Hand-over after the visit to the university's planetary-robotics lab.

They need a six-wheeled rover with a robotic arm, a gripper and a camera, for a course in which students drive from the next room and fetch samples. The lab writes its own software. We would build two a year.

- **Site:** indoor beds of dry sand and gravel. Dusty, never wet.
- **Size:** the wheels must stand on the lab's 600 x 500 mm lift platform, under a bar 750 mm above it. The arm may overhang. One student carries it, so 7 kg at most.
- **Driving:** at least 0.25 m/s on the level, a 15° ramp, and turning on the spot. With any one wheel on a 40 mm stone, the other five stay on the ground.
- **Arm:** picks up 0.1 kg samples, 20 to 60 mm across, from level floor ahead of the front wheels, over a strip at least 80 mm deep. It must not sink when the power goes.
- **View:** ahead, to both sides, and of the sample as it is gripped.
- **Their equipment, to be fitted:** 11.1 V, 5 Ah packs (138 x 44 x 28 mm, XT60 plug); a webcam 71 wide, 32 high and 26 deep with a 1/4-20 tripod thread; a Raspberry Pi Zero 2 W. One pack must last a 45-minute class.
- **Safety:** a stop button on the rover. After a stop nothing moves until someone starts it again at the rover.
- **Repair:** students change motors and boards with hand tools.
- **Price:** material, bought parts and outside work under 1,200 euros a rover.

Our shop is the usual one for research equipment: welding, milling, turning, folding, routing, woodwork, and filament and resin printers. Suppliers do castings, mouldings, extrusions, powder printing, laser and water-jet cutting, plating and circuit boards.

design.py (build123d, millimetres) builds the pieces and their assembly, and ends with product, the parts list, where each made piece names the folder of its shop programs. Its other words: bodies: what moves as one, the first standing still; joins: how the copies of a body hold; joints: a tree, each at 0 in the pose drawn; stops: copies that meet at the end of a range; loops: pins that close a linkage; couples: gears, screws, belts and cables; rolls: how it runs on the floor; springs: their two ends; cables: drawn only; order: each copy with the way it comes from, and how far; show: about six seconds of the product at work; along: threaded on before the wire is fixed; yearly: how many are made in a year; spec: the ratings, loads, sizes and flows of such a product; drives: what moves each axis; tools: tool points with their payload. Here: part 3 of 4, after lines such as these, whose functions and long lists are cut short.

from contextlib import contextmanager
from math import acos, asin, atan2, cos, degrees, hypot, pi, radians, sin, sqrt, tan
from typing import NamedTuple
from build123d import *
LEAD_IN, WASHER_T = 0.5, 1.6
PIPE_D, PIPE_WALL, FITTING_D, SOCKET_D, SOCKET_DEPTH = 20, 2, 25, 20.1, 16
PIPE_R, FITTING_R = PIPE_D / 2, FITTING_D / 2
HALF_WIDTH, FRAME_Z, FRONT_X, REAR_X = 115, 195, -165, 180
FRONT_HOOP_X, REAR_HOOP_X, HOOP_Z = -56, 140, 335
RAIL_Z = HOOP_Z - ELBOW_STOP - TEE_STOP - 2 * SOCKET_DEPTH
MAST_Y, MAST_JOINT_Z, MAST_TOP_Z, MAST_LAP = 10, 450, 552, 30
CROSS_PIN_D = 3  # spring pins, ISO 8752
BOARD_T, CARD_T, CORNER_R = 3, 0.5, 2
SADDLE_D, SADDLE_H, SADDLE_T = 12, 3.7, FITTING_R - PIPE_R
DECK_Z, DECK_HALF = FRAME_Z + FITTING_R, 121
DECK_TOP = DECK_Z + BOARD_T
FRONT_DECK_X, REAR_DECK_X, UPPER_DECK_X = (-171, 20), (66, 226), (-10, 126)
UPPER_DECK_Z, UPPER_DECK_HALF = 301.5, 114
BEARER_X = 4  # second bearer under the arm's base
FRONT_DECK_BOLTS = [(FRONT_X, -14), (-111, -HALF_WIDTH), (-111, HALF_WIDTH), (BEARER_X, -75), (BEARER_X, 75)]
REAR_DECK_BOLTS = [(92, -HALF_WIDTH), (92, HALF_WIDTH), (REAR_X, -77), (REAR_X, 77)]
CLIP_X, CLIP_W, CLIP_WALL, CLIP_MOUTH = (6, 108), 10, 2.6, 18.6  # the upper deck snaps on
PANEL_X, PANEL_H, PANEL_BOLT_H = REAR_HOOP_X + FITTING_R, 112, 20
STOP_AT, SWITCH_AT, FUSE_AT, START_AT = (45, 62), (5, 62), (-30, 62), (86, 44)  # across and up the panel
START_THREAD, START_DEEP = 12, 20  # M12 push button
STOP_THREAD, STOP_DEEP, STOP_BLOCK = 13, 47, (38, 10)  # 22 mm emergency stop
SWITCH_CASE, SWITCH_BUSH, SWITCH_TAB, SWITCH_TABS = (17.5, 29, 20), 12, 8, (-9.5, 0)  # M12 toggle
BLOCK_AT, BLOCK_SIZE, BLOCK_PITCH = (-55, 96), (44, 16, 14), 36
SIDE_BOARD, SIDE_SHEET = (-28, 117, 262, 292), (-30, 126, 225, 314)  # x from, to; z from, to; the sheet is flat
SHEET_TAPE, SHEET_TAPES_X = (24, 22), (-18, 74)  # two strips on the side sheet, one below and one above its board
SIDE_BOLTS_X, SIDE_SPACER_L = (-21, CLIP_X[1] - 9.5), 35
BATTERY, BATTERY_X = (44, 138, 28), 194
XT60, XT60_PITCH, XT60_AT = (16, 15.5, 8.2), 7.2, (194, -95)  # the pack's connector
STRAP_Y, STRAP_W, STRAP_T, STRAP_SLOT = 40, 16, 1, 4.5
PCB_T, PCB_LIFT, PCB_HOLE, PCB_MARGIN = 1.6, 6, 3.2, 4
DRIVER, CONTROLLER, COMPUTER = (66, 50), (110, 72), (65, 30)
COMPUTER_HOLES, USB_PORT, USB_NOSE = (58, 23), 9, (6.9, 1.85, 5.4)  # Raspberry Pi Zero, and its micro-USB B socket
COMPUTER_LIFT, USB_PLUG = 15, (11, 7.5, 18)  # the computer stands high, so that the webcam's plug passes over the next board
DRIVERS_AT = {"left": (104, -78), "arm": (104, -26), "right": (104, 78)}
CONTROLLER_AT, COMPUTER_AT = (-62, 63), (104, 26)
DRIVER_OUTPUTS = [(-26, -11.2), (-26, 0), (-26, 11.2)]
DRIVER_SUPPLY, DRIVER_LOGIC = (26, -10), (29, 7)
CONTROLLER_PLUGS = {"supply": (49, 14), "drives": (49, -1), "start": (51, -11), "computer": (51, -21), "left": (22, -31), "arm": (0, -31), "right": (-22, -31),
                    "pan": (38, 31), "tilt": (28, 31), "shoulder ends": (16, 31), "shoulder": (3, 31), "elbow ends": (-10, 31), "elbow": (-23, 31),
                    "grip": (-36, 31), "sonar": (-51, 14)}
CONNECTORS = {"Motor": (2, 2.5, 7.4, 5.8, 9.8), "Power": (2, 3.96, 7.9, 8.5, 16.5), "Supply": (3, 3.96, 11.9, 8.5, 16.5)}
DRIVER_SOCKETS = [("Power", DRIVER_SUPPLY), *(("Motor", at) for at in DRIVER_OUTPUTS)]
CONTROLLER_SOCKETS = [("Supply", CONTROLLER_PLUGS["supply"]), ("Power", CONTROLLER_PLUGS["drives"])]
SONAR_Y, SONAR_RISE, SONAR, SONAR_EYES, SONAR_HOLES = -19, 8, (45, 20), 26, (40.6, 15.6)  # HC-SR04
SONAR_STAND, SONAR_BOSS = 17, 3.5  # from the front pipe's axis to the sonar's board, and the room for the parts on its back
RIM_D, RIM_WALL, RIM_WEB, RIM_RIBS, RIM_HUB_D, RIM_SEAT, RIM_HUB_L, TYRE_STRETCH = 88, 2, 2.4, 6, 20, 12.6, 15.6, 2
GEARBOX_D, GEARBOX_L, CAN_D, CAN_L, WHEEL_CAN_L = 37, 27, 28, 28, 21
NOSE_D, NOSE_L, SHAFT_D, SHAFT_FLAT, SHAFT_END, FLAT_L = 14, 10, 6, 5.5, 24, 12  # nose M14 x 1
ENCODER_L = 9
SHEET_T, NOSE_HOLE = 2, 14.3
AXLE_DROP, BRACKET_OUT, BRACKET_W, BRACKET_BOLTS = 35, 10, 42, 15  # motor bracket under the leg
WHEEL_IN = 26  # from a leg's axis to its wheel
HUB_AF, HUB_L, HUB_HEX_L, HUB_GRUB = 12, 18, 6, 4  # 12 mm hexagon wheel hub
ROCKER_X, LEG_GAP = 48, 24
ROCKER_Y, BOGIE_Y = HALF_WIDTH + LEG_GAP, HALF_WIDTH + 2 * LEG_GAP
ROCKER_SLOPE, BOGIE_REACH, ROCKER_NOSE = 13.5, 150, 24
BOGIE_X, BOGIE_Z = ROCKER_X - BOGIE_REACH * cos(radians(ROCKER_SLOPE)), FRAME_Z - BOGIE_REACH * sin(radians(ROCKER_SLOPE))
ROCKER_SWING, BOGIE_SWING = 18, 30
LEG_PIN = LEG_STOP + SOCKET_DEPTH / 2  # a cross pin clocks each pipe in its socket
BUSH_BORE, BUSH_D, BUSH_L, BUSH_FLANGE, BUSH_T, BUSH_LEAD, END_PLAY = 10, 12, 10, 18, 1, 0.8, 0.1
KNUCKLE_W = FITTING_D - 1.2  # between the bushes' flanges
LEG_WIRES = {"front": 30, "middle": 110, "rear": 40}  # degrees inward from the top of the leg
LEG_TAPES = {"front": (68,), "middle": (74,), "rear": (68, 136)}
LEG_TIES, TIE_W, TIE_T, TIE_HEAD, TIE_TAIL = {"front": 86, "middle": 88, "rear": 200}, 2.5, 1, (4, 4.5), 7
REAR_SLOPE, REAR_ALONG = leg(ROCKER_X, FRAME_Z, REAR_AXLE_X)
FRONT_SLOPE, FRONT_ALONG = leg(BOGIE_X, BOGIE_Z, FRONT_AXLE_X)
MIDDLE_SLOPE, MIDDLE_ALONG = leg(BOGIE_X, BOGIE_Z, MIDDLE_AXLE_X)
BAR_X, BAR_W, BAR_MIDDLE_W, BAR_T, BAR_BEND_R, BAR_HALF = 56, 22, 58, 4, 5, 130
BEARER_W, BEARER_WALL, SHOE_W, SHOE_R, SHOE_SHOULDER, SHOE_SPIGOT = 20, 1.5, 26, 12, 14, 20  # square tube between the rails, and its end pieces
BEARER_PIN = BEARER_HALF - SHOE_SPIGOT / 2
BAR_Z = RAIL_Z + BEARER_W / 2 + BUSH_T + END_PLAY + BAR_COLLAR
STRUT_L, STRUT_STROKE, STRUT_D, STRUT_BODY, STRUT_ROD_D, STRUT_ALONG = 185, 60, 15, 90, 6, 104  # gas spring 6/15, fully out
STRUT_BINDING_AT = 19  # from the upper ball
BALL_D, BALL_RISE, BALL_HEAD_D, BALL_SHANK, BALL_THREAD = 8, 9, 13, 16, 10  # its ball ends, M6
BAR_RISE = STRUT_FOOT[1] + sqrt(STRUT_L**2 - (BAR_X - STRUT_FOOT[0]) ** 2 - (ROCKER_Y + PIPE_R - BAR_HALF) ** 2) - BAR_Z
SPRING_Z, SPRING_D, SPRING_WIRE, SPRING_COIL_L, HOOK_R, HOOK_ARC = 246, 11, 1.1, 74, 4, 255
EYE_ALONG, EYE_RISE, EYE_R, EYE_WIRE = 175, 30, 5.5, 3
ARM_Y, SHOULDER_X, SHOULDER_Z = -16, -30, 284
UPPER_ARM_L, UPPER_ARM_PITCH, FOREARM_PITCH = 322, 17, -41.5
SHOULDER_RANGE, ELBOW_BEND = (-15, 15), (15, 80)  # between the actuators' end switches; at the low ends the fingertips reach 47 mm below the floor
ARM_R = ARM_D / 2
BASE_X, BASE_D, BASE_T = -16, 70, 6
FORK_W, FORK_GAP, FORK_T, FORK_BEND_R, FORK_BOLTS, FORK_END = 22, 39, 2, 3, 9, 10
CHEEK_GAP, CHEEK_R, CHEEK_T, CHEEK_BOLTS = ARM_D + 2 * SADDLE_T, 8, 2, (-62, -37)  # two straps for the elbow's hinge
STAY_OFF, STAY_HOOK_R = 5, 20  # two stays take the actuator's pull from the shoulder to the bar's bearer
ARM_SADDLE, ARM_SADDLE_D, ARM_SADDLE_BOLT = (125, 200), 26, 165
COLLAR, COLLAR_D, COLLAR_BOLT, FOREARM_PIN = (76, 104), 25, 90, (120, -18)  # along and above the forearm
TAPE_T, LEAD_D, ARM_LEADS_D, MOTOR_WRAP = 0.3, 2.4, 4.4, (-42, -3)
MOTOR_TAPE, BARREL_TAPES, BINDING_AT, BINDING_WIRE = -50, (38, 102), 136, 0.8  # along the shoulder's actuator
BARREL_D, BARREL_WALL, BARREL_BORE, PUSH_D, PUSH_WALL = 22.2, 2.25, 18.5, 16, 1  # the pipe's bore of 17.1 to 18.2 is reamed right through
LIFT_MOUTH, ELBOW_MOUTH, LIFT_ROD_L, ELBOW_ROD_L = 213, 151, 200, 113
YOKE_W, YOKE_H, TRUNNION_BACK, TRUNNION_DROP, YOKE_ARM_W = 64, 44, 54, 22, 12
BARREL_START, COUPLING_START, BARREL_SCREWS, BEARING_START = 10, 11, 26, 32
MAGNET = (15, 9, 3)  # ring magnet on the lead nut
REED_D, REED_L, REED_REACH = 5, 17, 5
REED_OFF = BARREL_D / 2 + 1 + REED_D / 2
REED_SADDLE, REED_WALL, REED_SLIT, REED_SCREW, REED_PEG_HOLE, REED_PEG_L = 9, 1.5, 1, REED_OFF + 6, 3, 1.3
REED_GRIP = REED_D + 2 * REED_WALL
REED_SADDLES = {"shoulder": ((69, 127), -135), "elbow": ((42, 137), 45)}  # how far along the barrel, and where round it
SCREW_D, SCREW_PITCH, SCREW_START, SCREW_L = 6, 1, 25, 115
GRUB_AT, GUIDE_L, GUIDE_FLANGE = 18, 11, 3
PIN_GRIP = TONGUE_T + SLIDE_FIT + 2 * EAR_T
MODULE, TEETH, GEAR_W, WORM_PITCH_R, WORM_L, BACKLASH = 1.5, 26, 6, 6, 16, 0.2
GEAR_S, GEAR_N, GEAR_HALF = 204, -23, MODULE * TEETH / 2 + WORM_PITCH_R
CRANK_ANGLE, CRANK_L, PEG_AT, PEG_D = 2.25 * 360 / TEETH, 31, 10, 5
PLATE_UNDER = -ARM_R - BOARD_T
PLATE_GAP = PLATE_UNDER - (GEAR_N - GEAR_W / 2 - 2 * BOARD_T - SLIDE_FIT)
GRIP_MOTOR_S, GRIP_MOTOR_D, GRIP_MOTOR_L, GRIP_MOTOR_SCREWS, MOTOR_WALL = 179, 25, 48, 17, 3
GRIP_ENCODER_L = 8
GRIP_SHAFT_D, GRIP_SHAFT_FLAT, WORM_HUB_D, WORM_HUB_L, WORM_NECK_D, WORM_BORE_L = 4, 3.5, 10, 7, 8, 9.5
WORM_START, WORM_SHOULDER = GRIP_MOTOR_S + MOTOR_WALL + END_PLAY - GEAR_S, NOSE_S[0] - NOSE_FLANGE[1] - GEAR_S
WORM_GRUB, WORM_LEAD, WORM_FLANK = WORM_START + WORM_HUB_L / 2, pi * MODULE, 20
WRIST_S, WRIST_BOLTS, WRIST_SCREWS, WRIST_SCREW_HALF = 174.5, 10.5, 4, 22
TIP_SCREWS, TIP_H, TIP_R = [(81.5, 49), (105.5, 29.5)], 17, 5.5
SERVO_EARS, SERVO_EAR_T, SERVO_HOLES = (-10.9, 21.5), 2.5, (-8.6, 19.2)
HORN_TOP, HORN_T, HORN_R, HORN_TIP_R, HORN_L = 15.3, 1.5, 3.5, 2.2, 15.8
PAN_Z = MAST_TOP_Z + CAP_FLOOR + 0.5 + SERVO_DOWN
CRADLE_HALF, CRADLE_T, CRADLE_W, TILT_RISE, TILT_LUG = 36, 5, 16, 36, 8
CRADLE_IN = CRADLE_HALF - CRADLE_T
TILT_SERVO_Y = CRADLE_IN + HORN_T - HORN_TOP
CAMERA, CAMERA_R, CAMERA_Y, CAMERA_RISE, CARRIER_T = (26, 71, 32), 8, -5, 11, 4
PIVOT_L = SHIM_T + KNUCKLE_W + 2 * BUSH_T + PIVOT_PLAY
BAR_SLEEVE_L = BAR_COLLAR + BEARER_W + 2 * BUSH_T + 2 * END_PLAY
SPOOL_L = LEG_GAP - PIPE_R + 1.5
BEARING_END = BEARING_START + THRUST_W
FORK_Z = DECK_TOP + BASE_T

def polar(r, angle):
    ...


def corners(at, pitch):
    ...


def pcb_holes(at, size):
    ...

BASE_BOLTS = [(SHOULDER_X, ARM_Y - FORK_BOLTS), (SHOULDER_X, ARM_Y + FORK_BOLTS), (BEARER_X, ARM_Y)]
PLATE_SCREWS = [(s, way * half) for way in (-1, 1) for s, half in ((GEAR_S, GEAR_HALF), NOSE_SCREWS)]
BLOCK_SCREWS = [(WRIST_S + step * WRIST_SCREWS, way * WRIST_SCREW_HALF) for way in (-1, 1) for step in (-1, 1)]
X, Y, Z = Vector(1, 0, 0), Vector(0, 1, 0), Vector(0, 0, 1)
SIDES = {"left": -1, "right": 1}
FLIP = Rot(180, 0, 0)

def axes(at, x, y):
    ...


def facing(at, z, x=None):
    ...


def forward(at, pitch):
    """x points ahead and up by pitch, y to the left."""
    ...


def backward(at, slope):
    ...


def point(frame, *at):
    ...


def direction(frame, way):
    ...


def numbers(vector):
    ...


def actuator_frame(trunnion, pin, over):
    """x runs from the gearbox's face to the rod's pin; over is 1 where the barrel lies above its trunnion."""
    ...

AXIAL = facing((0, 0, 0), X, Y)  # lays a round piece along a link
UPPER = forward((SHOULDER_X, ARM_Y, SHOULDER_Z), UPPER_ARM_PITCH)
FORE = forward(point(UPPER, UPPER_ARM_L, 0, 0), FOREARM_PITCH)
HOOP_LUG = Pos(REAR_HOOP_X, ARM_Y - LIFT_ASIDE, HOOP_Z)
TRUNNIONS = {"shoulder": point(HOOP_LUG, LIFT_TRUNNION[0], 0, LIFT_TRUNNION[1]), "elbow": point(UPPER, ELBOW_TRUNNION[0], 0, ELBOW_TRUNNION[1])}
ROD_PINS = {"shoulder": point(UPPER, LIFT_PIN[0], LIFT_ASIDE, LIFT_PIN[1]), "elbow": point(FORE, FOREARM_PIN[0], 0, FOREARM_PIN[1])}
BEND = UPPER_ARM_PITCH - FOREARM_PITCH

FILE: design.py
ARM_RANGES = {"shoulder": SHOULDER_RANGE, "elbow": (BEND - ELBOW_BEND[1], BEND - ELBOW_BEND[0])}
ACTUATORS = {name: actuator_frame(TRUNNIONS[name], ROD_PINS[name], over) for name, over in (("shoulder", 1), ("elbow", -1))}
PAN = Pos(FRONT_HOOP_X, MAST_Y, PAN_Z)
CRADLE = PAN * Pos(0, 0, HORN_TOP - HORN_T)
TILT = CRADLE * Pos(0, 0, TILT_RISE)
TILT_SERVO = TILT * facing((0, TILT_SERVO_Y, 0), Y, X)
PANEL = facing((PANEL_X, 0, DECK_TOP), X, Y)
SONAR_FRAME = axes((FRONT_X, SONAR_Y, FRAME_Z), -Y, Z)
ROCKER_ARMS = {side: forward((ROCKER_X, s * ROCKER_Y, FRAME_Z), -ROCKER_SLOPE) for side, s in SIDES.items()}
LEGS = {(side, where): leg_frame for side, s in SIDES.items() for where, leg_frame in (
    ("front", forward((BOGIE_X, s * BOGIE_Y, BOGIE_Z), -FRONT_SLOPE)), ("middle", backward((BOGIE_X, s * BOGIE_Y, BOGIE_Z), MIDDLE_SLOPE)),
    ("rear", backward((ROCKER_X, s * ROCKER_Y, FRAME_Z), REAR_SLOPE)))}
ALONG = {"front": FRONT_ALONG, "middle": MIDDLE_ALONG, "rear": REAR_ALONG}
AXLES = {(side, where): facing(point(frame, ALONG[where], 0, -AXLE_DROP), Y * SIDES[side], direction(frame, Z)) for (side, where), frame in LEGS.items()}
UPPER_BALLS = {side: Vector(BAR_X, s * (BAR_HALF + BALL_RISE), BAR_Z + BAR_RISE) for side, s in SIDES.items()}
LOWER_BALLS = {side: point(ROCKER_ARMS[side], STRUT_ALONG, 0, 0) + Y * s * (PIPE_R + BALL_RISE) for side, s in SIDES.items()}
SPRING_TOPS = {side: Vector(REAR_HOOP_X, s * ROCKER_Y, SPRING_Z) for side, s in SIDES.items()}
SPRING_EYES = {side: point(LEGS[side, "rear"], EYE_ALONG, 0, EYE_RISE) for side in SIDES}
SPRING_L = (SPRING_EYES["left"] - SPRING_TOPS["left"]).length


def swung(at, pivot, axis, angle):
    return (at - pivot).rotate(axis, angle) + pivot


def suspension_travel():
    """With the right rocker risen to its stop: how far the differential turns the left one down, or else how far either strut is pushed in."""
    rocker, bar = (Vector(ROCKER_X, 0, FRAME_Z), Axis.Y), (X * BAR_X, Axis.Z)

    def follow(pivot, ball, other):
        miss, angle = lambda turn: (swung(ball, *pivot, turn) - other).length - STRUT_L, 0
        for _ in range(8):
            angle -= miss(angle) * 0.01 / (miss(angle + 0.01) - miss(angle))
        return angle

    risen = swung(LOWER_BALLS["right"], *rocker, ROCKER_SWING)
    pulled = swung(UPPER_BALLS["left"], *bar, follow(bar, UPPER_BALLS["right"], risen))
    spans = {"left": pulled - LOWER_BALLS["left"], "right": UPPER_BALLS["right"] - risen}
    return round(follow(rocker, LOWER_BALLS["left"], pulled), 2), {side: round(STRUT_L - span.length, 2) for side, span in spans.items()}


def round_barrel(name, along):
    return ACTUATORS[name] * AXIAL * Pos(0, 0, along) * Rot(0, 0, REED_SADDLES[name][1])


def end_switches(name, pivot, rod_l):
    """The inner and the outer switch on a barrel, each just out of the magnet's reach within the joint's range."""
    spans = sorted((swung(ROD_PINS[name], pivot, Axis.Y, end) - TRUNNIONS[name]).length for end in ARM_RANGES[name])
    magnets = [sqrt(span**2 - TRUNNION_DROP**2) - TRUNNION_BACK - rod_l - MAGNET[2] / 2 for span in spans]
    return [round_barrel(name, magnet + way * REED_REACH) for magnet, way in zip(magnets, (-1, 1))]


ROCKER_DROP, STRUT_TRAVEL = suspension_travel()
ROCKER_RANGE = (ROCKER_DROP, ROCKER_SWING)
END_SWITCHES = {"shoulder": end_switches("shoulder", UPPER.position, LIFT_ROD_L), "elbow": end_switches("elbow", FORE.position, ELBOW_ROD_L)}
PCB_TOP, COMPUTER_TOP = DECK_TOP + PCB_LIFT + PCB_T, DECK_TOP + COMPUTER_LIFT + PCB_T
USB_SOCKET = facing((COMPUTER_AT[0] + USB_PORT, COMPUTER_AT[1] - COMPUTER[1] / 2 - 1, COMPUTER_TOP + 1.5), -Y, X)

# The build, step by step. Each fit() notes a copy's place, its body and its step.
PLACES, BODIES, JOINS, STEPS, NAMED, MATED = {}, {"frame": []}, [], [[]], {}, []


def fit(piece, body, place, way=Z, travel=30, join=None, to=(), together=False, in_place=None, then=None):
    """way: where it comes from, in its own coordinates. then: a second move on the way out."""
    PLACES.setdefault(piece, []).append(place)
    copy = f"{piece}-{len(PLACES[piece])}"
    BODIES.setdefault(body, []).append(copy)
    JOINS.extend([copy, other, join] for other in ([to] if isinstance(to, str) else to))
    if together:
        STEPS[-1][-1]["put"].append(copy)
    elif in_place:
        STEPS[-1].append({"put": [copy], "in_place": in_place})
    elif then:
        STEPS[-1].append({"put": [copy], "path": [numbers(direction(place, way) * travel), numbers(then)]})
    else:
        STEPS[-1].append({"put": [copy], "from": numbers(direction(place, way)), "travel": travel} if STEPS[-1] else {"put": [copy]})
    return copy


@contextmanager
def group(name, way, travel, then=None):
    """then: a second move on the way out."""
    STEPS.append([])
    yield
    steps = STEPS.pop()
    move = {"path": [numbers(way * travel), numbers(then)]} if then else {"from": numbers(way), "travel": travel}
    STEPS[-1] += [{"group": name, "steps": steps}, {"put": ["@" + name], **move}]


def screw(body, seat, d, length):
    return fit(f"Screw M{d}x{length}", body, seat, travel=length + 2)


def bolt(body, seat, d, length, grip, nut="Lock nut"):
    """seat: under the head, with z pointing away from the work."""
    screw(body, seat, d, length)
    return fit(f"{nut} M{d}", body, seat * Pos(0, 0, -grip) * FLIP, travel=length - grip + 2)


def cross_pin(body, place, length, *through):
    fit(f"Spring pin {CROSS_PIN_D}x{length}", body, place, travel=length + 2, join="press", to=through)


def tape(piece, body, frame, along, to, angle=-45, join="glue"):
    """angle: where the wires lie round the tube, from its y toward its z."""
    fit(piece, body, frame * facing((along, 0, 0), X, (0, *polar(1, angle))), join=join, to=to, in_place="tied" if join == "tie" else "wound")


def inward(side, where):
    """The sign of the leg's own y that points to the rover's middle."""
    return SIDES[side] if where == "front" else -SIDES[side]

def lower_frame():
    def side(s):
        pipe = fit("Side pipe", "frame", Pos(0, s * HALF_WIDTH, FRAME_Z))
        return pipe, [fit("Pipe elbow", "frame", axes((x, s * HALF_WIDTH, FRAME_Z), X * way, -Y * s), -X, join="glue", to=pipe) for x, way in ((FRONT_X, 1), (REAR_X, -1))]

    left, elbows = side(-1)
    crossing = lambda piece, x, to: fit(piece, "frame", axes((x, 0, FRAME_Z), Y, -X), X, join="glue", to=to)
    ends = [crossing("Front pipe", FRONT_X, elbows[0]), crossing("Rear pipe", REAR_X, elbows[1])]
    bearers = [crossing("Fork bearer", SHOULDER_X, left), crossing("Deck bearer", BEARER_X, left)]
    with group("right side of the frame", Y, 40):
        right, elbows = side(1)
    JOINS.extend([a, b, "glue"] for a, b in [*zip(ends, elbows), *((pipe, right) for pipe in bearers)])
    fit("Rocker axle", "frame", facing((ROCKER_X, 0, FRAME_Z), Y), travel=330, join="glue", to=(left, right))
    fit("Sonar holder", "frame", SONAR_FRAME, join="glue", to=ends[0])
    fit("Sonar", "frame", SONAR_FRAME * Pos(0, SONAR_RISE, SONAR_STAND))
    for x, y in corners((0, SONAR_RISE), SONAR_HOLES)[1:3]:
        fit("Tapping screw 2x6", "frame", SONAR_FRAME * Pos(x, y, SONAR_STAND + PCB_T), travel=16)
    return {"left": left, "right": right}


def board(piece, at, size, sockets):
    """sockets: (kind, place on the board); their ways lie along y."""
    for x, y in pcb_holes(at, size):
        fit("Board spacer", "frame", Pos(x, y, DECK_TOP))
    with group(f"board at {at}", Z, 30):
        copy = fit(piece, "frame", Pos(*at, PCB_TOP - PCB_T))
        for kind, (x, y) in sockets:
            place = Pos(at[0] + x, at[1] + y, PCB_TOP) * Rot(0, 0, 90)
            MATED.append((kind, place, fit(f"{kind} socket", "frame", place, join="solder", to=copy)))
    for x, y in pcb_holes(at, size):
        bolt("frame", Pos(x, y, PCB_TOP), 3, 16, PCB_TOP - DECK_Z)


def computer():
    for x, y in corners(COMPUTER_AT, COMPUTER_HOLES):
        fit("Computer spacer", "frame", Pos(x, y, DECK_TOP))
    fit("Computer", "frame", Pos(*COMPUTER_AT, COMPUTER_TOP - PCB_T))
    for x, y in corners(COMPUTER_AT, COMPUTER_HOLES):
        bolt("frame", Pos(x, y, COMPUTER_TOP), 2.5, 25, COMPUTER_TOP - DECK_Z, "Nut")


def plug_in(*kinds):
    for kind, place, socket in MATED:
        if kind in kinds:
            fit(f"{kind} plug", "frame", place, travel=CONNECTORS[kind][-1], join="press", to=socket)


def lower_decks():
    through = BOARD_T + SADDLE_T + PIPE_D
    for x, y in FRONT_DECK_BOLTS + REAR_DECK_BOLTS + BASE_BOLTS:
        fit("Saddle washer", "frame", facing((x, y, DECK_Z), -Z, X if abs(y) == HALF_WIDTH else Y), -Z)
    with group("front deck", Z, 40):
        fit("Front deck", "frame", Pos(0, 0, DECK_Z))
        board("Controller board", CONTROLLER_AT, CONTROLLER, CONTROLLER_SOCKETS)
    with group("rear deck", Z, 40):
        fit("Rear deck", "frame", Pos(0, 0, DECK_Z))
        for name, at in DRIVERS_AT.items():
            board("Arm driver board" if name == "arm" else "Driver board", at, DRIVER, DRIVER_SOCKETS)
        computer()
    for x, y in FRONT_DECK_BOLTS + REAR_DECK_BOLTS:
        fit("Large washer M4", "frame", Pos(x, y, DECK_TOP))
        bolt("frame", Pos(x, y, DECK_TOP + 1), 4, 35, through + 1)
    fit("Arm base", "frame", Pos(0, 0, DECK_TOP))
    fit("Shoulder fork", "frame", Pos(SHOULDER_X, ARM_Y, FORK_Z) * Rot(0, 0, 90))
    for x, y in BASE_BOLTS:
        over = FORK_T if x == SHOULDER_X else 0
        bolt("frame", Pos(x, y, FORK_Z + over), 4, 40, through + BASE_T + over)


def hoops(side_pipes):
    def ladder(side, s):
        rail, elbows = fit(f"{side.title()} rail", "frame", Pos(0, s * HALF_WIDTH, RAIL_Z)), []
        middle = axes((BAR_X, s * HALF_WIDTH, RAIL_Z), -X * s, -Y * s)
        NAMED[side, "shoe"] = fit("Bearer shoe", "frame", middle, X, 130, "glue", rail)
        cross_pin("frame", middle, 24, NAMED[side, "shoe"], rail)
        for x, way, post in (FRONT_HOOP_X, 1, "Front post"), (REAR_HOOP_X, -1, "Rear post"):
            upright = lambda z: axes((x, s * HALF_WIDTH, z), Z, X * way)
            tee = fit("Pipe tee", "frame", upright(RAIL_Z), -Y, join="glue", to=rail)
            fit(post, "frame", upright(FRAME_Z), -X, join="glue", to=(tee, side_pipes[side]))
            nipple = fit("Nipple", "frame", upright(RAIL_Z), X, 40, "glue", tee)
            elbows.append(fit("Pipe elbow", "frame", axes((x, s * HALF_WIDTH, HOOP_Z), -Z, -Y * s), -X, join="glue", to=nipple))
        NAMED[side, "rail"] = rail
        return elbows

    crossing = lambda x, z: axes((x, 0, z), Y, -X)
    with group("hoops", Z, 40):
        elbows = ladder("left", -1)
        bar = fit("Left hoop bar", "frame", crossing(FRONT_HOOP_X, HOOP_Z), X, join="glue", to=elbows[0])
        NAMED["mast tee"] = fit("Pipe tee", "frame", axes((FRONT_HOOP_X, MAST_Y, HOOP_Z), Y, Z), X, join="glue", to=bar)
        bars = [fit("Right hoop bar", "frame", crossing(FRONT_HOOP_X, HOOP_Z), X, join="glue", to=NAMED["mast tee"]),
                fit("Rear hoop bar", "frame", crossing(REAR_HOOP_X, HOOP_Z), X, join="glue", to=elbows[1])]
        fit("Hoop lug", "frame", HOOP_LUG, Y, 150, "glue", bars[1])
        bolt("frame", HOOP_LUG * Pos(0, 0, FITTING_R), 4, 30, FITTING_D)
        bearer_copy = fit("Bar bearer", "frame", crossing(BAR_X, RAIL_Z), X, join="glue", to=NAMED["left", "shoe"])
        for way in (-1, 1):
            fit("Flanged bush", "frame", facing((BAR_X, 0, RAIL_Z + way * BEARER_W / 2), Z * way), Z, 15, "press", bearer_copy)
        with group("right side of the hoops", Y, 40):
            elbows = ladder("right", 1)
        for side, s in SIDES.items():
            cross_pin("frame", Pos(BAR_X, s * BEARER_PIN, RAIL_Z), 20, bearer_copy, NAMED[side, "shoe"])
    JOINS.extend([a, b, "glue"] for a, b in [*zip(bars, elbows), (bearer_copy, NAMED["right", "shoe"])])
    pivot = Pos(BAR_X, 0, BAR_Z)  # the bolt clamps bar, sleeve and washer together, and they turn in the two bushes
    fit("Bar sleeve", "bar", pivot * FLIP, -Z)
    fit("Differential bar", "bar", pivot * Rot(0, 0, 90))
    fit("Large washer M6", "bar", pivot * Pos(0, 0, -BAR_SLEEVE_L) * FLIP, travel=15)
    bolt("bar", pivot * Pos(0, 0, BAR_T), 6, 40, BAR_T + BAR_SLEEVE_L + WASHER_T)


def panel_and_battery():
    for s in SIDES.values():
        fit("Saddle washer", "frame", facing((PANEL_X, s * HALF_WIDTH, DECK_TOP + PANEL_BOLT_H), -X, Z), -Z)
    with group("rear panel", (4 * X + Z).normalized(), 60):
        fit("Rear panel", "frame", PANEL)
        stop = PANEL * Pos(*STOP_AT, BOARD_T)
        fit("Stop button", "frame", stop)
        fit("Stop ring", "frame", PANEL * Pos(*STOP_AT, 0) * FLIP)
        fit("Stop contacts", "frame", stop, -Z)
        fit("Fuse holder", "frame", PANEL * Pos(*FUSE_AT, BOARD_T), travel=45)
        fit("Panel nut M12", "frame", PANEL * Pos(*FUSE_AT, 0) * FLIP, travel=45)
        fit("Main switch", "frame", PANEL * Pos(*SWITCH_AT, 0), -Z, 35)
        fit("Panel nut M12", "frame", PANEL * Pos(*SWITCH_AT, BOARD_T))
        fit("Start button", "frame", PANEL * Pos(*START_AT, BOARD_T))
        fit("Panel nut M12", "frame", PANEL * Pos(*START_AT, 0) * FLIP)
        fit("Distribution block", "frame", PANEL * Pos(*BLOCK_AT, 0) * FLIP)
        for way in (-1, 1):
            bolt("frame", PANEL * Pos(BLOCK_AT[0] + way * BLOCK_PITCH / 2, BLOCK_AT[1], -3) * FLIP, 3, 12, 3 + BOARD_T)
    for s in SIDES.values():
        bolt("frame", PANEL * Pos(s * HALF_WIDTH, PANEL_BOLT_H, BOARD_T), 4, 35, BOARD_T + SADDLE_T + PIPE_D)
    battery = fit("Battery", "frame", Pos(BATTERY_X, 0, DECK_TOP), X, 60)
    for s in SIDES.values():
        fit("Battery strap", "frame", Pos(BATTERY_X, s * STRAP_Y, DECK_TOP), join="tie", to=(battery, "Rear deck-1"), in_place="threaded")
    fit("Battery socket", "frame", Pos(*XT60_AT, DECK_TOP), join="glue", to="Rear deck-1")
    fit("Battery plug", "frame", Pos(*XT60_AT, DECK_TOP), X)


def wheel(side, where, body, knuckle_copy):
    frame, axle, name = LEGS[side, where], AXLES[side, where], f"{side} {where} wheel"
    pipe = fit(f"{where.title()} leg", body, frame, X, join="glue", to=knuckle_copy)
    cross_pin(body, facing(point(frame, LEG_PIN, 0, 0), Y * SIDES[side]), 24, knuckle_copy, pipe)
    wires = 90 - inward(side, where) * LEG_WIRES[where]
    for along in LEG_TAPES[where]:
        tape("Lead tape", body, frame, along, pipe, wires)
    tape("Leg tie", body, frame, LEG_TIES[where], pipe, wires, "tie")
    for way in (-1, 1):
        fit("Crush sleeve", body, frame * Pos(ALONG[where] + way * BRACKET_BOLTS, 0, -FITTING_R), join="glue", to=pipe)
    fit("Leg saddle", body, frame * Pos(ALONG[where], 0, -FITTING_R), -Z, join="glue", to=pipe)
    fit("Motor bracket", body, axle * Pos(0, 0, BRACKET_OUT) * FLIP, -X)
    for way in (-1, 1):
        bolt(body, frame * Pos(ALONG[where] + way * BRACKET_BOLTS, 0, PIPE_R), 4, 30, PIPE_D + SADDLE_T + SHEET_T)
    face = axle * Pos(0, 0, BRACKET_OUT - SHEET_T)
    NAMED[name, "drive"] = [fit("Wheel motor", body, face, -Z, 40), fit("Wheel shaft", name, face, together=True)]
    fit("Nose nut M14", body, face * Pos(0, 0, SHEET_T))
    hub = axle * Pos(0, 0, WHEEL_IN + RIM_SEAT - HUB_L)
    fit("Wheel hub", name, hub)
    fit("Set screw M3x3", name, hub * facing((0, SHAFT_FLAT, HUB_GRUB), Y), travel=10)
    with group(name, Y * SIDES[side], 30):
        rim = fit("Rim", name, axle * Pos(0, 0, WHEEL_IN))
        NAMED[name, "tyre"] = fit("Tyre", name, axle * Pos(0, 0, WHEEL_IN), travel=45, join="press", to=rim)
    fit("Large washer M4", name, axle * Pos(0, 0, WHEEL_IN + RIM_HUB_L))
    screw(name, axle * Pos(0, 0, WHEEL_IN + RIM_HUB_L + 1), 4, 10)


def bushed_knuckle(piece, body, place):
    copy = fit(piece, body, place)
    for way in (-1, 1):
        fit("Flanged bush", body, place * facing((0, way * KNUCKLE_W / 2, 0), Y * way), Z, 15, "press", copy)
    return copy


def suspension(side, s):
    rocker, bogie, strut = f"{side} rocker", f"{side} bogie", f"{side} strut"
    pivot, bogie_pivot = facing((ROCKER_X, s * (HALF_WIDTH + PIPE_R), FRAME_Z), Y * s), facing((BOGIE_X, s * (ROCKER_Y + PIPE_R), BOGIE_Z), Y * s)

    def cap(body, place):
        fit("Large washer M6", body, place * Pos(0, 0, PIVOT_L), travel=20)
        fit("Lock nut M6", body, place * Pos(0, 0, PIVOT_L + WASHER_T), travel=20)

    fit("Shim ring", "frame", pivot, travel=45)
    with group(rocker, Y * s, 120):
        NAMED[rocker] = bushed_knuckle(f"{side.title()} rocker knuckle", rocker, Pos(ROCKER_X, s * ROCKER_Y, FRAME_Z))
        NAMED[side, "arm"] = fit("Rocker arm", rocker, ROCKER_ARMS[side], X, join="glue", to=NAMED[rocker])
        cross_pin(rocker, facing(point(ROCKER_ARMS[side], LEG_PIN, 0, 0), Y * s), 24, NAMED[rocker], NAMED[side, "arm"])
        plug_copy = fit("Rocker plug", rocker, ROCKER_ARMS[side], X, 90, "glue", NAMED[side, "arm"])
        fit("Bogie pin", rocker, bogie_pivot, -Z, 62, "glue", (NAMED[side, "arm"], plug_copy))
        fit("Stud sleeve", rocker, facing(LOWER_BALLS[side] - Y * s * BALL_RISE, Y * s), -Z, 25, "glue", (NAMED[side, "arm"], plug_copy))
        wheel(side, "rear", rocker, NAMED[rocker])
        eye = LEGS[side, "rear"] * Pos(EYE_ALONG, 0, 0)
        fit("Nut M4", rocker, eye * Pos(0, 0, PIPE_R))
        fit("Eye bolt", rocker, eye * Pos(0, 0, EYE_RISE), travel=35)
        fit("Lock nut M4", rocker, eye * Pos(0, 0, -PIPE_R) * FLIP, travel=10)
        fit("Shim ring", rocker, bogie_pivot, travel=45)
        with group(bogie, Y * s, 100):
            NAMED[bogie] = bushed_knuckle(f"{side.title()} bogie knuckle", bogie, backward((BOGIE_X, s * BOGIE_Y, BOGIE_Z), -ROCKER_SLOPE))
            wheel(side, "front", bogie, NAMED[bogie])
            wheel(side, "middle", bogie, NAMED[bogie])
        cap(rocker, bogie_pivot)
    cap("frame", pivot)

    top, low = UPPER_BALLS[side], LOWER_BALLS[side]
    down = (low - top).normalized()
    out = Y * s - down * (down.Y * s)
    upper_seat, lower_seat = (facing(ball - Y * s * BALL_RISE, Y * s) for ball in (top, low))
    with group(strut, Y * s, 30):
        NAMED[strut] = [fit("Strut tube", strut, facing(top, down, out)), fit("Strut rod", f"{strut} rod", facing(low, -down, out), together=True)]
        fit("Ball stud", "bar", upper_seat, together=True)
        fit("Ball stud", rocker, lower_seat, together=True)
    fit("Strut binding", strut, facing(top + down * STRUT_BINDING_AT, down, out), join="tie", to=NAMED[strut][0], in_place="wound")
    fit("Nut M6", "bar", upper_seat * Pos(0, 0, -BAR_T) * FLIP, travel=12)

    spool = facing((REAR_HOOP_X, s * (HALF_WIDTH + PIPE_R), SPRING_Z), Y * s)
    pull = (SPRING_EYES[side] - SPRING_TOPS[side]).normalized()
    with group(f"{side} spring", pull, 3.3, Y * s * 40):
        NAMED[side, "spring"] = fit("Rocker spring", "frame", facing(SPRING_TOPS[side], pull, pull.cross(Y * s)))
        fit("Spring spool", "frame", spool, -Z, 15)
    bolt("frame", spool * Pos(0, 0, SPOOL_L), 5, 45, SPOOL_L + PIPE_D)


def actuator(name, rod_l, mouth):
    """Screw and nut are greased. With its two screws out the barrel slides off, and nut, keeper and bearing can be changed."""
    case, spindle, ram = f"{name} barrel", f"{name} screw", f"{name} rod"
    face, eye = ACTUATORS[name] * AXIAL, Pos(ROD_PINS[name] - ACTUATORS[name].position) * ACTUATORS[name] * AXIAL
    at = lambda along: face * Pos(0, 0, along)
    NAMED[name, "drive"] = [fit("Actuator motor", case, face), fit("Actuator shaft", spindle, face, together=True)]
    fit("Yoke", case, at(SHEET_T) * Rot(0, 180, 0), -Z, 90)
    fit("Barrel socket", case, face)
    fit("Coupling", spindle, face)
    fit("Set screw M3x3", spindle, face * facing((0, SHAFT_FLAT, GRUB_AT), Y), travel=10)
    NAMED[spindle] = fit("Lead screw", spindle, at(SCREW_START + SCREW_L), travel=20)
    fit("Bearing outer ring", case, at(BEARING_START), travel=SCREW_L)
    fit("Bearing inner ring", spindle, at(BEARING_START), together=True)
    fit("Thin nut M6", spindle, at(BEARING_END), travel=SCREW_L)
    fit("Bearing keeper", case, at(BEARING_END), travel=SCREW_L)
    with group(ram, direction(face, Z), rod_l):
        push = fit(f"{name.title()} push tube", ram, eye * AXIAL.inverse())
        NAMED[ram] = fit("Lead nut", ram, eye * Pos(0, 0, -rod_l), -Z, 15, "solder", push)
        fit("Rod eye", ram, eye, Z, 15, "solder", push)
        fit("Ring magnet", ram, eye * Pos(0, 0, -rod_l - MAGNET[2]), -Z, 10, "glue", NAMED[ram])
    with group(case, direction(face, Z), mouth + rod_l):
        NAMED[case] = fit(f"{name.title()} barrel", case, ACTUATORS[name])
        fit("Guide bush", case, at(mouth) * FLIP, -Z, 15, "glue", NAMED[case])
        for along, place in zip(REED_SADDLES[name][0], END_SWITCHES[name]):
            saddle = fit("Switch saddle", case, round_barrel(name, along), X, 10, "glue", NAMED[case])
            fit("End switch", case, place * Pos(REED_OFF, 0, 0), Z, REED_L, "clamp", saddle)
            bolt(case, round_barrel(name, along) * facing((REED_SCREW, REED_GRIP / 2, 0), Y), 3, 14, REED_GRIP)
    for way in (-1, 1):
        screw(case, face * facing((way * BARREL_D / 2, 0, BARREL_SCREWS), X * way), 3, 5)


def wind(piece, name, along, to):
    fit(piece, f"{name} barrel", ACTUATORS[name] * AXIAL * Pos(0, 0, along), join="tie" if piece == "Barrel binding" else "glue", to=to, in_place="wound")


def across_arm(at, half):
    """A seat on the right side of a pivot, half away from the arm's plane."""
    return facing(at + Y * half, Y, X)


def pin_actuator(name, body, nut, length):
    bolt(f"{name} barrel", across_arm(TRUNNIONS[name], FORK_GAP / 2 + SHEET_T), 5, length, FORK_GAP + 2 * SHEET_T, nut)
    seat = across_arm(ROD_PINS[name], PIN_GRIP / 2)
    fit("Clevis pin", body, seat)
    fit("E-clip", body, seat * Pos(0, 0, -PIN_GRIP - 0.93) * Rot(0, 0, 180), -X, 10, "snap", f"Clevis pin-{len(PLACES['Clevis pin'])}")


def arm_pivot(link_copy, body, at, bush, sleeve_piece, sleeve_body, gap):
    for s in SIDES.values():
        fit(bush, body, facing(at + Y * s * (gap / 2 - 2 * END_PLAY), -Y * s), -Z, 15, "press", link_copy)
    fit(sleeve_piece, sleeve_body, across_arm(at, -gap / 2), travel=gap + 5)


def finger(side, s):
    """s is 1 on the left, where the forearm's y points."""
    body, low = f"{side} finger", GEAR_N - GEAR_W / 2
    hub = FORE * Pos(GEAR_S, s * GEAR_HALF, 0)
    crank = hub * Rot(0, 0, s * CRANK_ANGLE)
    handed = lambda n, t: hub * (Pos(0, 0, n) if s > 0 else Pos(0, 0, n + t) * FLIP)
    with group(body, direction(FORE, Y * s), 40):
        NAMED[body] = fit("Finger gear", body, crank * Pos(0, 0, GEAR_N) * Rot(0, 0, 90 - 90 * s))
        fit("Crank", body, crank * Pos(0, 0, low - BOARD_T), -Z, 10)
        fit("Finger", body, handed(low - 2 * BOARD_T, BOARD_T), -Z * s, 10)
        bolt(body, crank * Pos(CRANK_L, 0, low), 3, 12, 2 * BOARD_T)
        NAMED[body, "tip"] = fit("Fingertip", body, handed(low - BOARD_T, TIP_H), Z * s)
        for x, y in TIP_SCREWS:
            bolt(body, hub * Pos(x, s * y, low - BOARD_T + TIP_H), 3, 25, TIP_H + BOARD_T)
        fit("Gear post", "forearm", hub * Pos(0, 0, PLATE_UNDER - PLATE_GAP))


def gripper():
    face, grip = FORE * Pos(GRIP_MOTOR_S, 0, GEAR_N) * AXIAL, PLATE_GAP + 2 * BOARD_T
    fit("Motor block", "forearm", FORE)
    NAMED["grip", "drive"] = [fit("Gripper motor", "forearm", face, -Z), fit("Gripper shaft", "worm", face, together=True)]
    for s in SIDES.values():
        screw("forearm", face * Pos(s * GRIP_MOTOR_SCREWS / 2, 0, MOTOR_WALL), 3, 6)
    fit("Worm", "worm", FORE * Pos(GEAR_S, 0, GEAR_N) * AXIAL)
    fit("Set screw M3x3", "worm", FORE * Pos(GEAR_S, 0, GEAR_N) * AXIAL * facing((0, GRIP_SHAFT_FLAT - GRIP_SHAFT_D / 2 + 3, WORM_GRUB), Y), travel=10)
    with group("nose block", direction(FORE, X), 30):
        nose, seat = fit("Nose block", "forearm", FORE), FORE * Pos(GEAR_S + WORM_SHOULDER, 0, GEAR_N) * AXIAL
        fit("Nose bearing outer ring", "forearm", seat, -Z, 20, "press", nose)
        fit("Nose bearing inner ring", "worm", seat, join="press", to="Worm-1", together=True)
    fit("Gripper plate", "forearm", FORE * Pos(0, 0, -ARM_R - grip), -Z)
    finger("left", 1)
    finger("right", -1)
    fit("Gripper plate", "forearm", FORE * Pos(0, 0, PLATE_UNDER))
    for s, y in PLATE_SCREWS:
        bolt("forearm", FORE * Pos(s, y, -ARM_R), 3, 30, grip)
    for s in SIDES.values():
        fit("Wrist bracket", "forearm", FORE * Pos(WRIST_S, 0, -ARM_R) * Rot(0, 0, 90 * s))
    for s, y in BLOCK_SCREWS:
        bolt("forearm", FORE * Pos(s, y, SHEET_T - ARM_R), 3, 35, grip + SHEET_T)


def arm():
    elbow, ahead = FORE.position, direction(UPPER, X)
    upper = fit("Upper arm", "upper arm", UPPER)
    fit("Arm saddle", "upper arm", UPPER, X, 180)
    fit("Upper arm plug", "upper arm", UPPER * Pos(UPPER_ARM_L, 0, 0), X, join="glue", to=upper)
    bolt("upper arm", UPPER * Pos(ARM_SADDLE_BOLT, 0, FITTING_R), 4, 30, FITTING_D)
    arm_pivot(upper, "upper arm", UPPER.position, "Shoulder bush", "Fork sleeve", "frame", FORK_GAP)
    cheek_bolts = [point(UPPER, UPPER_ARM_L + x, 0, 0) for x in CHEEK_BOLTS]
    for s in SIDES.values():
        for at in cheek_bolts:
            fit("Saddle washer", "upper arm", facing(at + Y * s * CHEEK_GAP / 2, -Y * s, ahead), -Z)
        fit("Elbow cheek", "upper arm", facing(elbow + Y * s * CHEEK_GAP / 2, Y * s, ahead))
    for at, length in zip(cheek_bolts, (40, 70)):
        bolt("upper arm", across_arm(at, CHEEK_GAP / 2 + CHEEK_T), 5, length, CHEEK_GAP + 2 * CHEEK_T)
    with group("forearm", direction(FORE, X), 50):
        fore = fit("Forearm", "forearm", FORE)
        fit("Forearm plug", "forearm", FORE, -X, join="glue", to=fore)
        fit("Forearm collar", "forearm", FORE, X, 130)
        bolt("forearm", across_arm(point(FORE, COLLAR_BOLT, 0, 0), COLLAR_D / 2 - 0.5), 4, 30, COLLAR_D - 1)
        arm_pivot(fore, "forearm", elbow, "Elbow bush", "Elbow sleeve", "upper arm", CHEEK_GAP)
        with group("gripper", direction(FORE, -Z), 30):
            gripper()
        for way, length in (-1, 100), (1, 70):
            at = point(FORE, WRIST_S + way * WRIST_BOLTS, 0, 0)
            fit("Nut M5", "forearm", facing(at - Y * (ARM_R + SHEET_T), -Y, direction(FORE, X)))
            screw("forearm", facing(at - Y * length / 2, -Y), 5, length)
            fit("Lock nut M5", "forearm", facing(at + Y * (ARM_R + SHEET_T), Y, direction(FORE, X)), travel=length / 2)
        tape("Arm tape", "forearm", FORE, 24, fore)
        fit("Wrist tape", "forearm", FORE * Pos(140, 0, 0) * AXIAL, join="glue", to=fore, in_place="wound")
    bolt("upper arm", across_arm(elbow, CHEEK_GAP / 2 + CHEEK_T), 5, 70, CHEEK_GAP + 2 * CHEEK_T)
    for along in 55, 232:
        tape("Arm tape", "upper arm", UPPER, along, upper)
    fit("Fork sleeve", "elbow barrel", across_arm(TRUNNIONS["elbow"], -FORK_GAP / 2), travel=45)
    with group("elbow actuator", direction(ACTUATORS["elbow"], (-0.6, 0, 0.8)), 50):
        actuator("elbow", ELBOW_ROD_L, ELBOW_MOUTH)
        wind("Motor wrap", "elbow", MOTOR_WRAP[0], "Yoke-1")
    pin_actuator("elbow", "forearm", "Wing nut", 55)


def shoulder_bolt():
    cheek, outside = FORK_GAP / 2 + FORK_T, FORK_GAP / 2 + FORK_T + STAY_OFF + CHEEK_T
    for s in SIDES.values():
        fit("Stay spacer", "frame", facing(UPPER.position + Y * s * cheek, Y * s))
        fit("Shoulder stay", "frame", axes(UPPER.position + Y * (outside if s > 0 else CHEEK_T - outside), X, Z), -Y, 20, then=Y * s * 40)
    bolt("frame", across_arm(UPPER.position, outside), 5, 70, 2 * outside)


def upper_deck():
    board_face = HALF_WIDTH + PIPE_R + SIDE_SPACER_L + BOARD_T
    for x in SIDE_BOLTS_X:
        fit("Side spacer", "frame", facing((x, HALF_WIDTH + PIPE_R, RAIL_Z), Y))
    side_board = fit("Side board", "frame", axes((0, board_face, 0), X, Z), -Z)
    for x in SIDE_BOLTS_X:
        bolt("frame", facing((x, board_face, RAIL_Z), Y), 4, 70, BOARD_T + SIDE_SPACER_L + PIPE_D)
    sheet = fit("Side sheet", "frame", axes((0, board_face + CARD_T, 0), X, Z), -Z, join="glue", to=side_board)
    for x, edge, way in zip(SHEET_TAPES_X, SIDE_BOARD[2:], (-1, 1)):
        fit("Sheet tape", "frame", axes((x, board_face, edge + way * SHEET_TAPE[1] / 2), X, Z), Y * way, join="glue", to=sheet)
    with group("upper deck", Z, 60):
        deck = fit("Upper deck", "frame", Pos(0, 0, UPPER_DECK_Z))
        fit("Deck sheet", "frame", Pos(0, 0, UPPER_DECK_Z + BOARD_T), join="glue", to=deck)
        for side, s in SIDES.items():
            for x in CLIP_X:
                clip = fit("Deck clip", "frame", axes((x, s * HALF_WIDTH, RAIL_Z), -Y * s, Z), -Y, join="glue", to=deck)
                JOINS.append([clip, NAMED[side, "rail"], "snap"])


def servo(place, case_body, horn_body):
    copies = [fit("Servo case", case_body, place, Y), fit("Servo horn", horn_body, place, together=True)]
    for x in SERVO_HOLES:
        fit("Tapping screw 2x8", case_body, place * Pos(x, 0, SERVO_EAR_T), travel=15)
    return copies


def mast():
    upright, horn_seat = axes((FRONT_HOOP_X, MAST_Y, 0), Z, X), Pos(0, 0, HORN_TOP + 1.7)
    foot = fit("Mast foot", "frame", upright, X, join="glue", to=NAMED["mast tee"])
    fit("Mast tie", "frame", Pos(FRONT_HOOP_X, MAST_Y, MAST_JOINT_Z - 6), join="tie", to=foot, in_place="tied")
    pole = fit("Mast", "frame", upright, X, 40, "glue", foot)
    fit("Mast cap", "frame", PAN, join="glue", to=pole)
    NAMED["pan", "drive"] = servo(PAN, "frame", "cradle")
    cradle = fit("Cradle", "cradle", CRADLE)
    screw("cradle", PAN * horn_seat, 2, 6)
    fit("Cradle strip", "cradle", CRADLE * Pos(0, 0, CRADLE_T), travel=50, join="glue", to=cradle)
    lug = TILT * facing((0, 0.5 - CRADLE_IN, 0), Y, X)
    with group("camera", Z, 50):
        fit("Camera carrier", "camera", TILT_SERVO)
        fit("Nut M3", "camera", lug, -Z)
        fit("Webcam", "camera", TILT * Pos(0, CAMERA_Y, CAMERA_RISE))
        fit("Tripod screw", "camera", TILT * Pos(0, CAMERA_Y, CAMERA_RISE - CARRIER_T) * FLIP)
        NAMED["tilt", "drive"] = servo(TILT_SERVO, "camera", "cradle")[::-1]
    screw("cradle", TILT_SERVO * horn_seat, 2, 6)
    fit("Pin spacer", "cradle", TILT * facing((0, -CRADLE_HALF, 0), -Y, X), join="glue", to=cradle)
    bolt("camera", lug * Pos(0, 0, TILT_LUG - 30) * FLIP, 3, 35, 30)


SIDE_PIPES = lower_frame()
lower_decks()
plug_in("Power", "Supply")
hoops(SIDE_PIPES)
panel_and_battery()
for side_name, side_sign in SIDES.items():
    suspension(side_name, side_sign)
with group("arm", direction(UPPER, X), 200):
    arm()
shoulder_bolt()
plug_in("Motor")
fit("Webcam plug", "frame", USB_SOCKET, travel=8, join="press", to="Computer-1")
upper_deck()
fit("Fork sleeve", "shoulder barrel", across_arm(TRUNNIONS["shoulder"], -FORK_GAP / 2), travel=45)
with group("shoulder actuator", Z, 60):
    actuator("shoulder", LIFT_ROD_L, LIFT_MOUTH)
    for tape_at in BARREL_TAPES:
        wind("Barrel tape", "shoulder", tape_at, NAMED["shoulder barrel"])
    wind("Barrel binding", "shoulder", BINDING_AT, NAMED["shoulder barrel"])
    wind("Motor tape", "shoulder", MOTOR_TAPE, NAMED["shoulder", "drive"][0])
pin_actuator("shoulder", "upper arm", "Lock nut", 50)
mast()


# Cables
CABLE_BEND, POWER_D, TWIN_D, WIRE_D, SERVO_WIRE_D, SIGNAL_D, SENSOR_D, USB_D = 3.6, 2.6, 3, 1.5, 1.1, 3, 2, 3
MOTOR_WIRES_Z, GAP_X, LOOM_Z = PCB_TOP + 18, REAR_DECK_X[0] - 4, 248
HANK_AT, HANK_TURN, HANK, HANK_LAPS = (-88, -20), -58, (80, 22), 3
ELBOW_LOOP = (274, 36, -22), (308, 62, -28)  # along, beside and above the upper arm: the gripper's leads bow out here, and stay slack with the elbow stretched
CABLES = []


def on(body, *corners, frame=Location()):
    return [(body, point(frame, *at)) for at in corners]


def cable(d, colours, way):
    """A cable, or several wires side by side. way: (body, corner) in order. The corners are rounded; one without a body is the top of a free loop."""
    colours = colours.split()
    spread = (len(colours) - 1) * d / 2
    heads = [(b - a).normalized() for (_, a), (_, b) in zip(way, way[1:])]
    through = [(*way[0], heads[0])]
    for (body, at), before, after in zip(way[1:], heads, heads[1:]):
        if body:
            r, half = CABLE_BEND * d + spread, radians(before.get_angle(after)) / 2
            back = max(2, r * tan(half))
            middle = [(body, at + (after - before).normalized() * (r / cos(half) - r), (before + after).normalized())] if half > pi / 8 else []
            through += [(body, at - before * back, before), *middle, (body, at + after * back, after)]
    through.append((*way[-1], heads[-1]))
    sides = [heads[0].cross(heads[1]).normalized()]
    for (_, _, before), (_, _, after) in zip(through, through[1:]):
        sides.append(sides[-1] - (before + after) * (sides[-1].dot(after) / (1 + before.dot(after))))
    for index, colour in enumerate(colours):
        points = [[body, numbers(at + side * (index * d - spread)), numbers(head)] for (body, at, head), side in zip(through, sides)]
        CABLES.append({"d": d, "finish": f"{colour} rubber", "through": points})


def on_board(centre, at, z=PCB_TOP):
    return centre[0] + at[0], centre[1] + at[1], z


def plug(centre, at, rise):
    """Comes down onto a header."""
    return on("frame", on_board(centre, at, rise), on_board(centre, at))

def controller_plug(name, rise=LOOM_Z):
    return plug(CONTROLLER_AT, CONTROLLER_PLUGS[name], rise)


def from_plug(kind, centre, at, way, rise):
    """Rises from a keyed plug; way counts its pitches from the middle, toward +y."""
    _, pitch, _, _, height = CONNECTORS[kind]
    x, y, top = on_board(centre, at, PCB_TOP + height)
    return on("frame", (x, y + way * pitch, top), (x, y + way * pitch, rise))


def output(driver, channel, x=GAP_X, pole=0):
    """Leaves a driver's motor plug toward the gap between the decks."""
    way = from_plug("Motor", DRIVERS_AT[driver], DRIVER_OUTPUTS[channel], pole / 2, MOTOR_WIRES_Z)
    return way + on("frame", (x, way[0][1].Y, MOTOR_WIRES_Z))


def supply_cables():
    level, end_y, lying = DECK_TOP + SWITCH_AT[1], -BATTERY[1] / 2, DECK_TOP + XT60[2] / 2
    fuse_x, switch_x, stop_x = PANEL_X + BOARD_T - 32, PANEL_X - SWITCH_CASE[2] - SWITCH_TAB, PANEL_X + BOARD_T - STOP_DEEP + 5
    block_way = lambda way, x, z: on("frame", *((x, BLOCK_AT[0] + 6.5 * (way - 1.5), height) for height in (z, DECK_TOP + BLOCK_AT[1] - BLOCK_SIZE[1] / 2)))
    supply = lambda way, rise: from_plug("Supply", CONTROLLER_AT, CONTROLLER_PLUGS["supply"], way, rise)[::-1]
    to_fuse = on("frame", (142, -6, 216), (142, -6, 242), (fuse_x + 2, FUSE_AT[0] + 3.25, 256), (fuse_x + 2, FUSE_AT[0] + 3.25, level - 1.4))
    to_controller = on("frame", (144, 4, 218), (144, 4, 247), (96, 46, 252), (40, 73, 252)) + supply(-1, 252)
    for pole, colour, onward in (-1, "red", to_fuse), (1, "black", to_controller):
        y, lane, (_, first) = XT60_AT[1] + pole * XT60_PITCH / 2, 164 + 2 * pole, onward[0]
        cable(POWER_D, colour, on("frame", (189 + 3 * pole, end_y, 232), (189 + 3 * pole, y, 236), (214, y, 236), (214, y, lying), (XT60_AT[0] + XT60[0] / 2, y, lying)))
        cable(POWER_D, colour, on("frame", (XT60_AT[0] - XT60[0], y, lying), (lane, y, lying), (lane, first.Y, first.Z)) + onward)
    fed, switched = (level + y for y in SWITCH_TABS)
    cable(POWER_D, "red", on("frame", (fuse_x, FUSE_AT[0] - 3.25, level), (108, FUSE_AT[0] - 3.25, level), (108, SWITCH_AT[0], fed), (switch_x, SWITCH_AT[0], fed)))
    cable(POWER_D, "red", on("frame", (switch_x, SWITCH_AT[0] + 1, switched), (stop_x, SWITCH_AT[0] + 1, switched), (stop_x, STOP_AT[0] - STOP_BLOCK[0] / 2, level)))
    cable(WIRE_D, "red", on("frame", (switch_x, SWITCH_AT[0] - 1.5, switched), (104, SWITCH_AT[0] - 1.5, switched), (84, 24, 262), (40, 81, 261)) + supply(1, 261))
    cable(POWER_D, "red", on("frame", (stop_x, STOP_AT[0] + STOP_BLOCK[0] / 2, level), (stop_x, 77, level), (92, 77, level), (72, 77, 256)) + supply(0, 256))
    for pole, colour, x in (-1, "red", 142), (1, "black", 148):
        cable(POWER_D, colour, from_plug("Power", CONTROLLER_AT, CONTROLLER_PLUGS["drives"], pole / 2, 263)
              + on("frame", (88 + 2 * pole, 52 + 2 * pole, 263), (88 + 2 * pole, -24, 263), (100, -46 + 2 * pole, 283 - 3 * pole)) + block_way(3, x, 283 - 3 * pole))
    for way, (name, by_way_of) in enumerate((("left", ()), ("arm", ()), ("right", ((146, 30, 251),)))):
        cable(TWIN_D, "red", from_plug("Power", DRIVERS_AT[name], DRIVER_SUPPLY, 0, 251) + on("frame", *by_way_of) + block_way(way, 145, 251 if by_way_of else 272))
    for pole in (-1, 1):
        (x, y), (across_panel, up) = CONTROLLER_PLUGS["start"], START_AT
        cable(WIRE_D, "green", plug(CONTROLLER_AT, (x, y + 1.27 * pole), 249)[::-1]
              + on("frame", *((along, across_panel + 1.25 * pole, DECK_TOP + up) for along in (110, PANEL_X + BOARD_T - START_DEEP))))


def signal_cables():
    for index, (name, colour) in enumerate((("left", "#2f8fd0"), ("arm", "yellow"), ("right", "#2f8fd0"))):
        rise = LOOM_Z - 8 + 3 * index
        by_way_of = on("frame", (GAP_X - 30, 16 + 4 * index, rise))
        cable(SIGNAL_D, colour, controller_plug(name, rise)[::-1] + by_way_of + plug(DRIVERS_AT[name], DRIVER_LOGIC, rise))
    cable(SERVO_WIRE_D, "red black green green", controller_plug("computer", 250)[::-1] + on("frame", *(on_board(COMPUTER_AT, (-20, 11.5), z) for z in (250, COMPUTER_TOP + 8.5))))
    ahead = FRONT_X - SONAR_STAND - 5
    cable(SIGNAL_D, "#2f8fd0", on("frame", (ahead, SONAR_Y, FRAME_Z + SONAR_RISE - 9.5), (ahead, SONAR_Y, 182), (ahead, 22, 182), (ahead + 4, 30, 214), (-146, 70, 213), (-138, 77, 240))
          + controller_plug("sonar", 240))


def wheel_cables(side, s):
    rocker, bogie = f"{side} rocker", f"{side} bogie"
    for index, (where, pole) in enumerate((where, pole) for where in ("rear", "middle", "front") for pole in (1, -1)):
        body, along, lane = rocker if where == "rear" else bogie, ALONG[where], GAP_X - 2 * index
        round_pipe = lambda at, angle=LEG_WIRES[where], sign=inward(side, where): (at, *polar(PIPE_R + WIRE_D / 2 + 0.4, 90 - sign * (angle + 4.5 * pole)))
        way = output(side, 1 + s * (1 - index // 2), lane, pole * s) + on("frame", (lane, s * (HALF_WIDTH - 12), MOTOR_WIRES_Z), (lane, s * (HALF_WIDTH - 4), MOTOR_WIRES_Z + 2))
        if where == "rear":
            way += on(None, (lane + 6, s * ROCKER_Y, 252)) + on(body, round_pipe(44), frame=LEGS[side, where])
        else:
            angle = 20 if where == "front" else 38
            way += on(None, (lane - 16, s * ROCKER_Y, 252)) + on(rocker, round_pipe(44, angle, s), round_pipe(BOGIE_REACH - 34, angle, s), frame=ROCKER_ARMS[side])
            top = (BOGIE_REACH + 4, -10 * s, 50 + 2 * pole) if where == "front" else (BOGIE_REACH + 4, 44 * s + 2 * pole, -6)
            way += on(None, top, frame=ROCKER_ARMS[side]) + on(body, round_pipe(44 if where == "front" else 58), frame=LEGS[side, where])
        back = inward(side, where) * (GEARBOX_L + WHEEL_CAN_L + SHEET_T - BRACKET_OUT + 2)
        way += on(body, round_pipe(along - 30), (along - 7.25 * pole, back, -2), (along - 7.25 * pole, back, 9 - AXLE_DROP), frame=LEGS[side, where])
        cable(WIRE_D, "red" if pole > 0 else "black", way)


def arm_cables():
    taped, end = (ARM_R + ARM_LEADS_D / 2 + 0.3) / sqrt(2), -GEARBOX_L - CAN_L - ENCODER_L
    through_fork = lambda y: on("frame", (10, ARM_Y + y, 252), (SHOULDER_X + 6, ARM_Y + y, 256)) + on(None, (SHOULDER_X - 26, ARM_Y + y, 236))
    to_fork = lambda name, rise, x: controller_plug(name, rise)[::-1] + on("frame", (x, 70, rise))
    to_elbow = lambda y: through_fork(y) + on("upper arm", (42, -y, -12), (64, -y, -12), frame=UPPER) + on(None, (72, -y, -44), frame=UPPER)
    up_the_back = lambda y: on("frame", (134, y - 80, 262), (131, y - 80, 296))
    into = lambda name, switch: on(f"{name} barrel", (REED_OFF, 0, -REED_L / 2 - 9), (REED_OFF, 0, -REED_L / 2), frame=switch)
    socket = GRIP_MOTOR_S - GRIP_MOTOR_L + GRIP_ENCODER_L / 2
    for d, colour, off, source in (LEAD_D / 2, "yellow black", -1, output("arm", 0)), (SENSOR_D, "black", 1.2, to_fork("grip", 268, 14)):
        aside = Pos(0, *polar(off, 45))
        cable(d, colour, source + through_fork(-9 - off)
              + on("upper arm", (42, taped, -taped - 1), (52, taped, -taped), (108, taped, -taped), (124, 16, -5), (160, 21, -5), (202, 21, -5), (222, taped, -taped), (248, taped, -taped),
                   ELBOW_LOOP[0], frame=UPPER * aside) + on(None, ELBOW_LOOP[1], frame=UPPER * aside)
              + on("forearm", (19, taped, -taped), (58, taped, -taped), (72, 13, -9), (112, 14, -8), frame=FORE * aside)
              + on("forearm", (socket, 27 + off, -2 + off), (socket, 29 + off, GEAR_N - 2 * off), (socket, GRIP_MOTOR_D / 2, GEAR_N - 2 * off), frame=FORE))
    for d, colour, y, source in (WIRE_D, "red black", -3, output("arm", 1, GAP_X - 4)), (SIGNAL_D, "black", 1, to_fork("elbow", 271, 10)):
        cable(d, colour, source + to_elbow(y) + on("elbow barrel", (end - 10, y + 1, 0), (end, y + 1, 0), frame=ACTUATORS["elbow"]))
    for index, (y, switch) in enumerate(zip((7, 5), END_SWITCHES["elbow"])):
        cable(SENSOR_D, "grey", to_fork("elbow ends", 274 + 2 * index, 6) + to_elbow(y)
              + on("elbow barrel", (end - 6, 24, y), (-GEARBOX_L, 24, y + 3), (-5, y + 21, 25), (7, y + 21, 25), *([(36, 21, 2)] if index else []), frame=ACTUATORS["elbow"])
              + into("elbow", switch))
    for d, colour, y, source in ((WIRE_D, "red black", 0, output("arm", 2, GAP_X - 4) + on("frame", (GAP_X - 2, -30, 256))),
                                 (SIGNAL_D, "orange", 4, controller_plug("shoulder", 258)[::-1] + on("frame", (50, 40, 258)))):
        cable(d, colour, source + up_the_back(y) + on("frame", (122, y - 76, 342)) + on(None, (116, y - 78, 392))
              + on("shoulder barrel", (end + 4, 27, 2 - y), (end + 4, CAN_D / 2 - 1.2, 2 - y), frame=ACTUATORS["shoulder"]))
    for index, switch in enumerate(END_SWITCHES["shoulder"]):
        y = -4 - 2 * index
        cable(SENSOR_D, "grey", controller_plug("shoulder ends", 254 + 2 * index)[::-1] + on("frame", (46, 36, 254 + 2 * index))
              + up_the_back(y) + on("frame", (128, y - 78, 312), (112, y - 40, 312)) + on(None, (112 - 4 * index, 6, 326))
              + on("shoulder barrel", (18, -10 + 6 * index, -19), *([(70, -3, -16)] if index else []), frame=ACTUATORS["shoulder"]) + into("shoulder", switch))
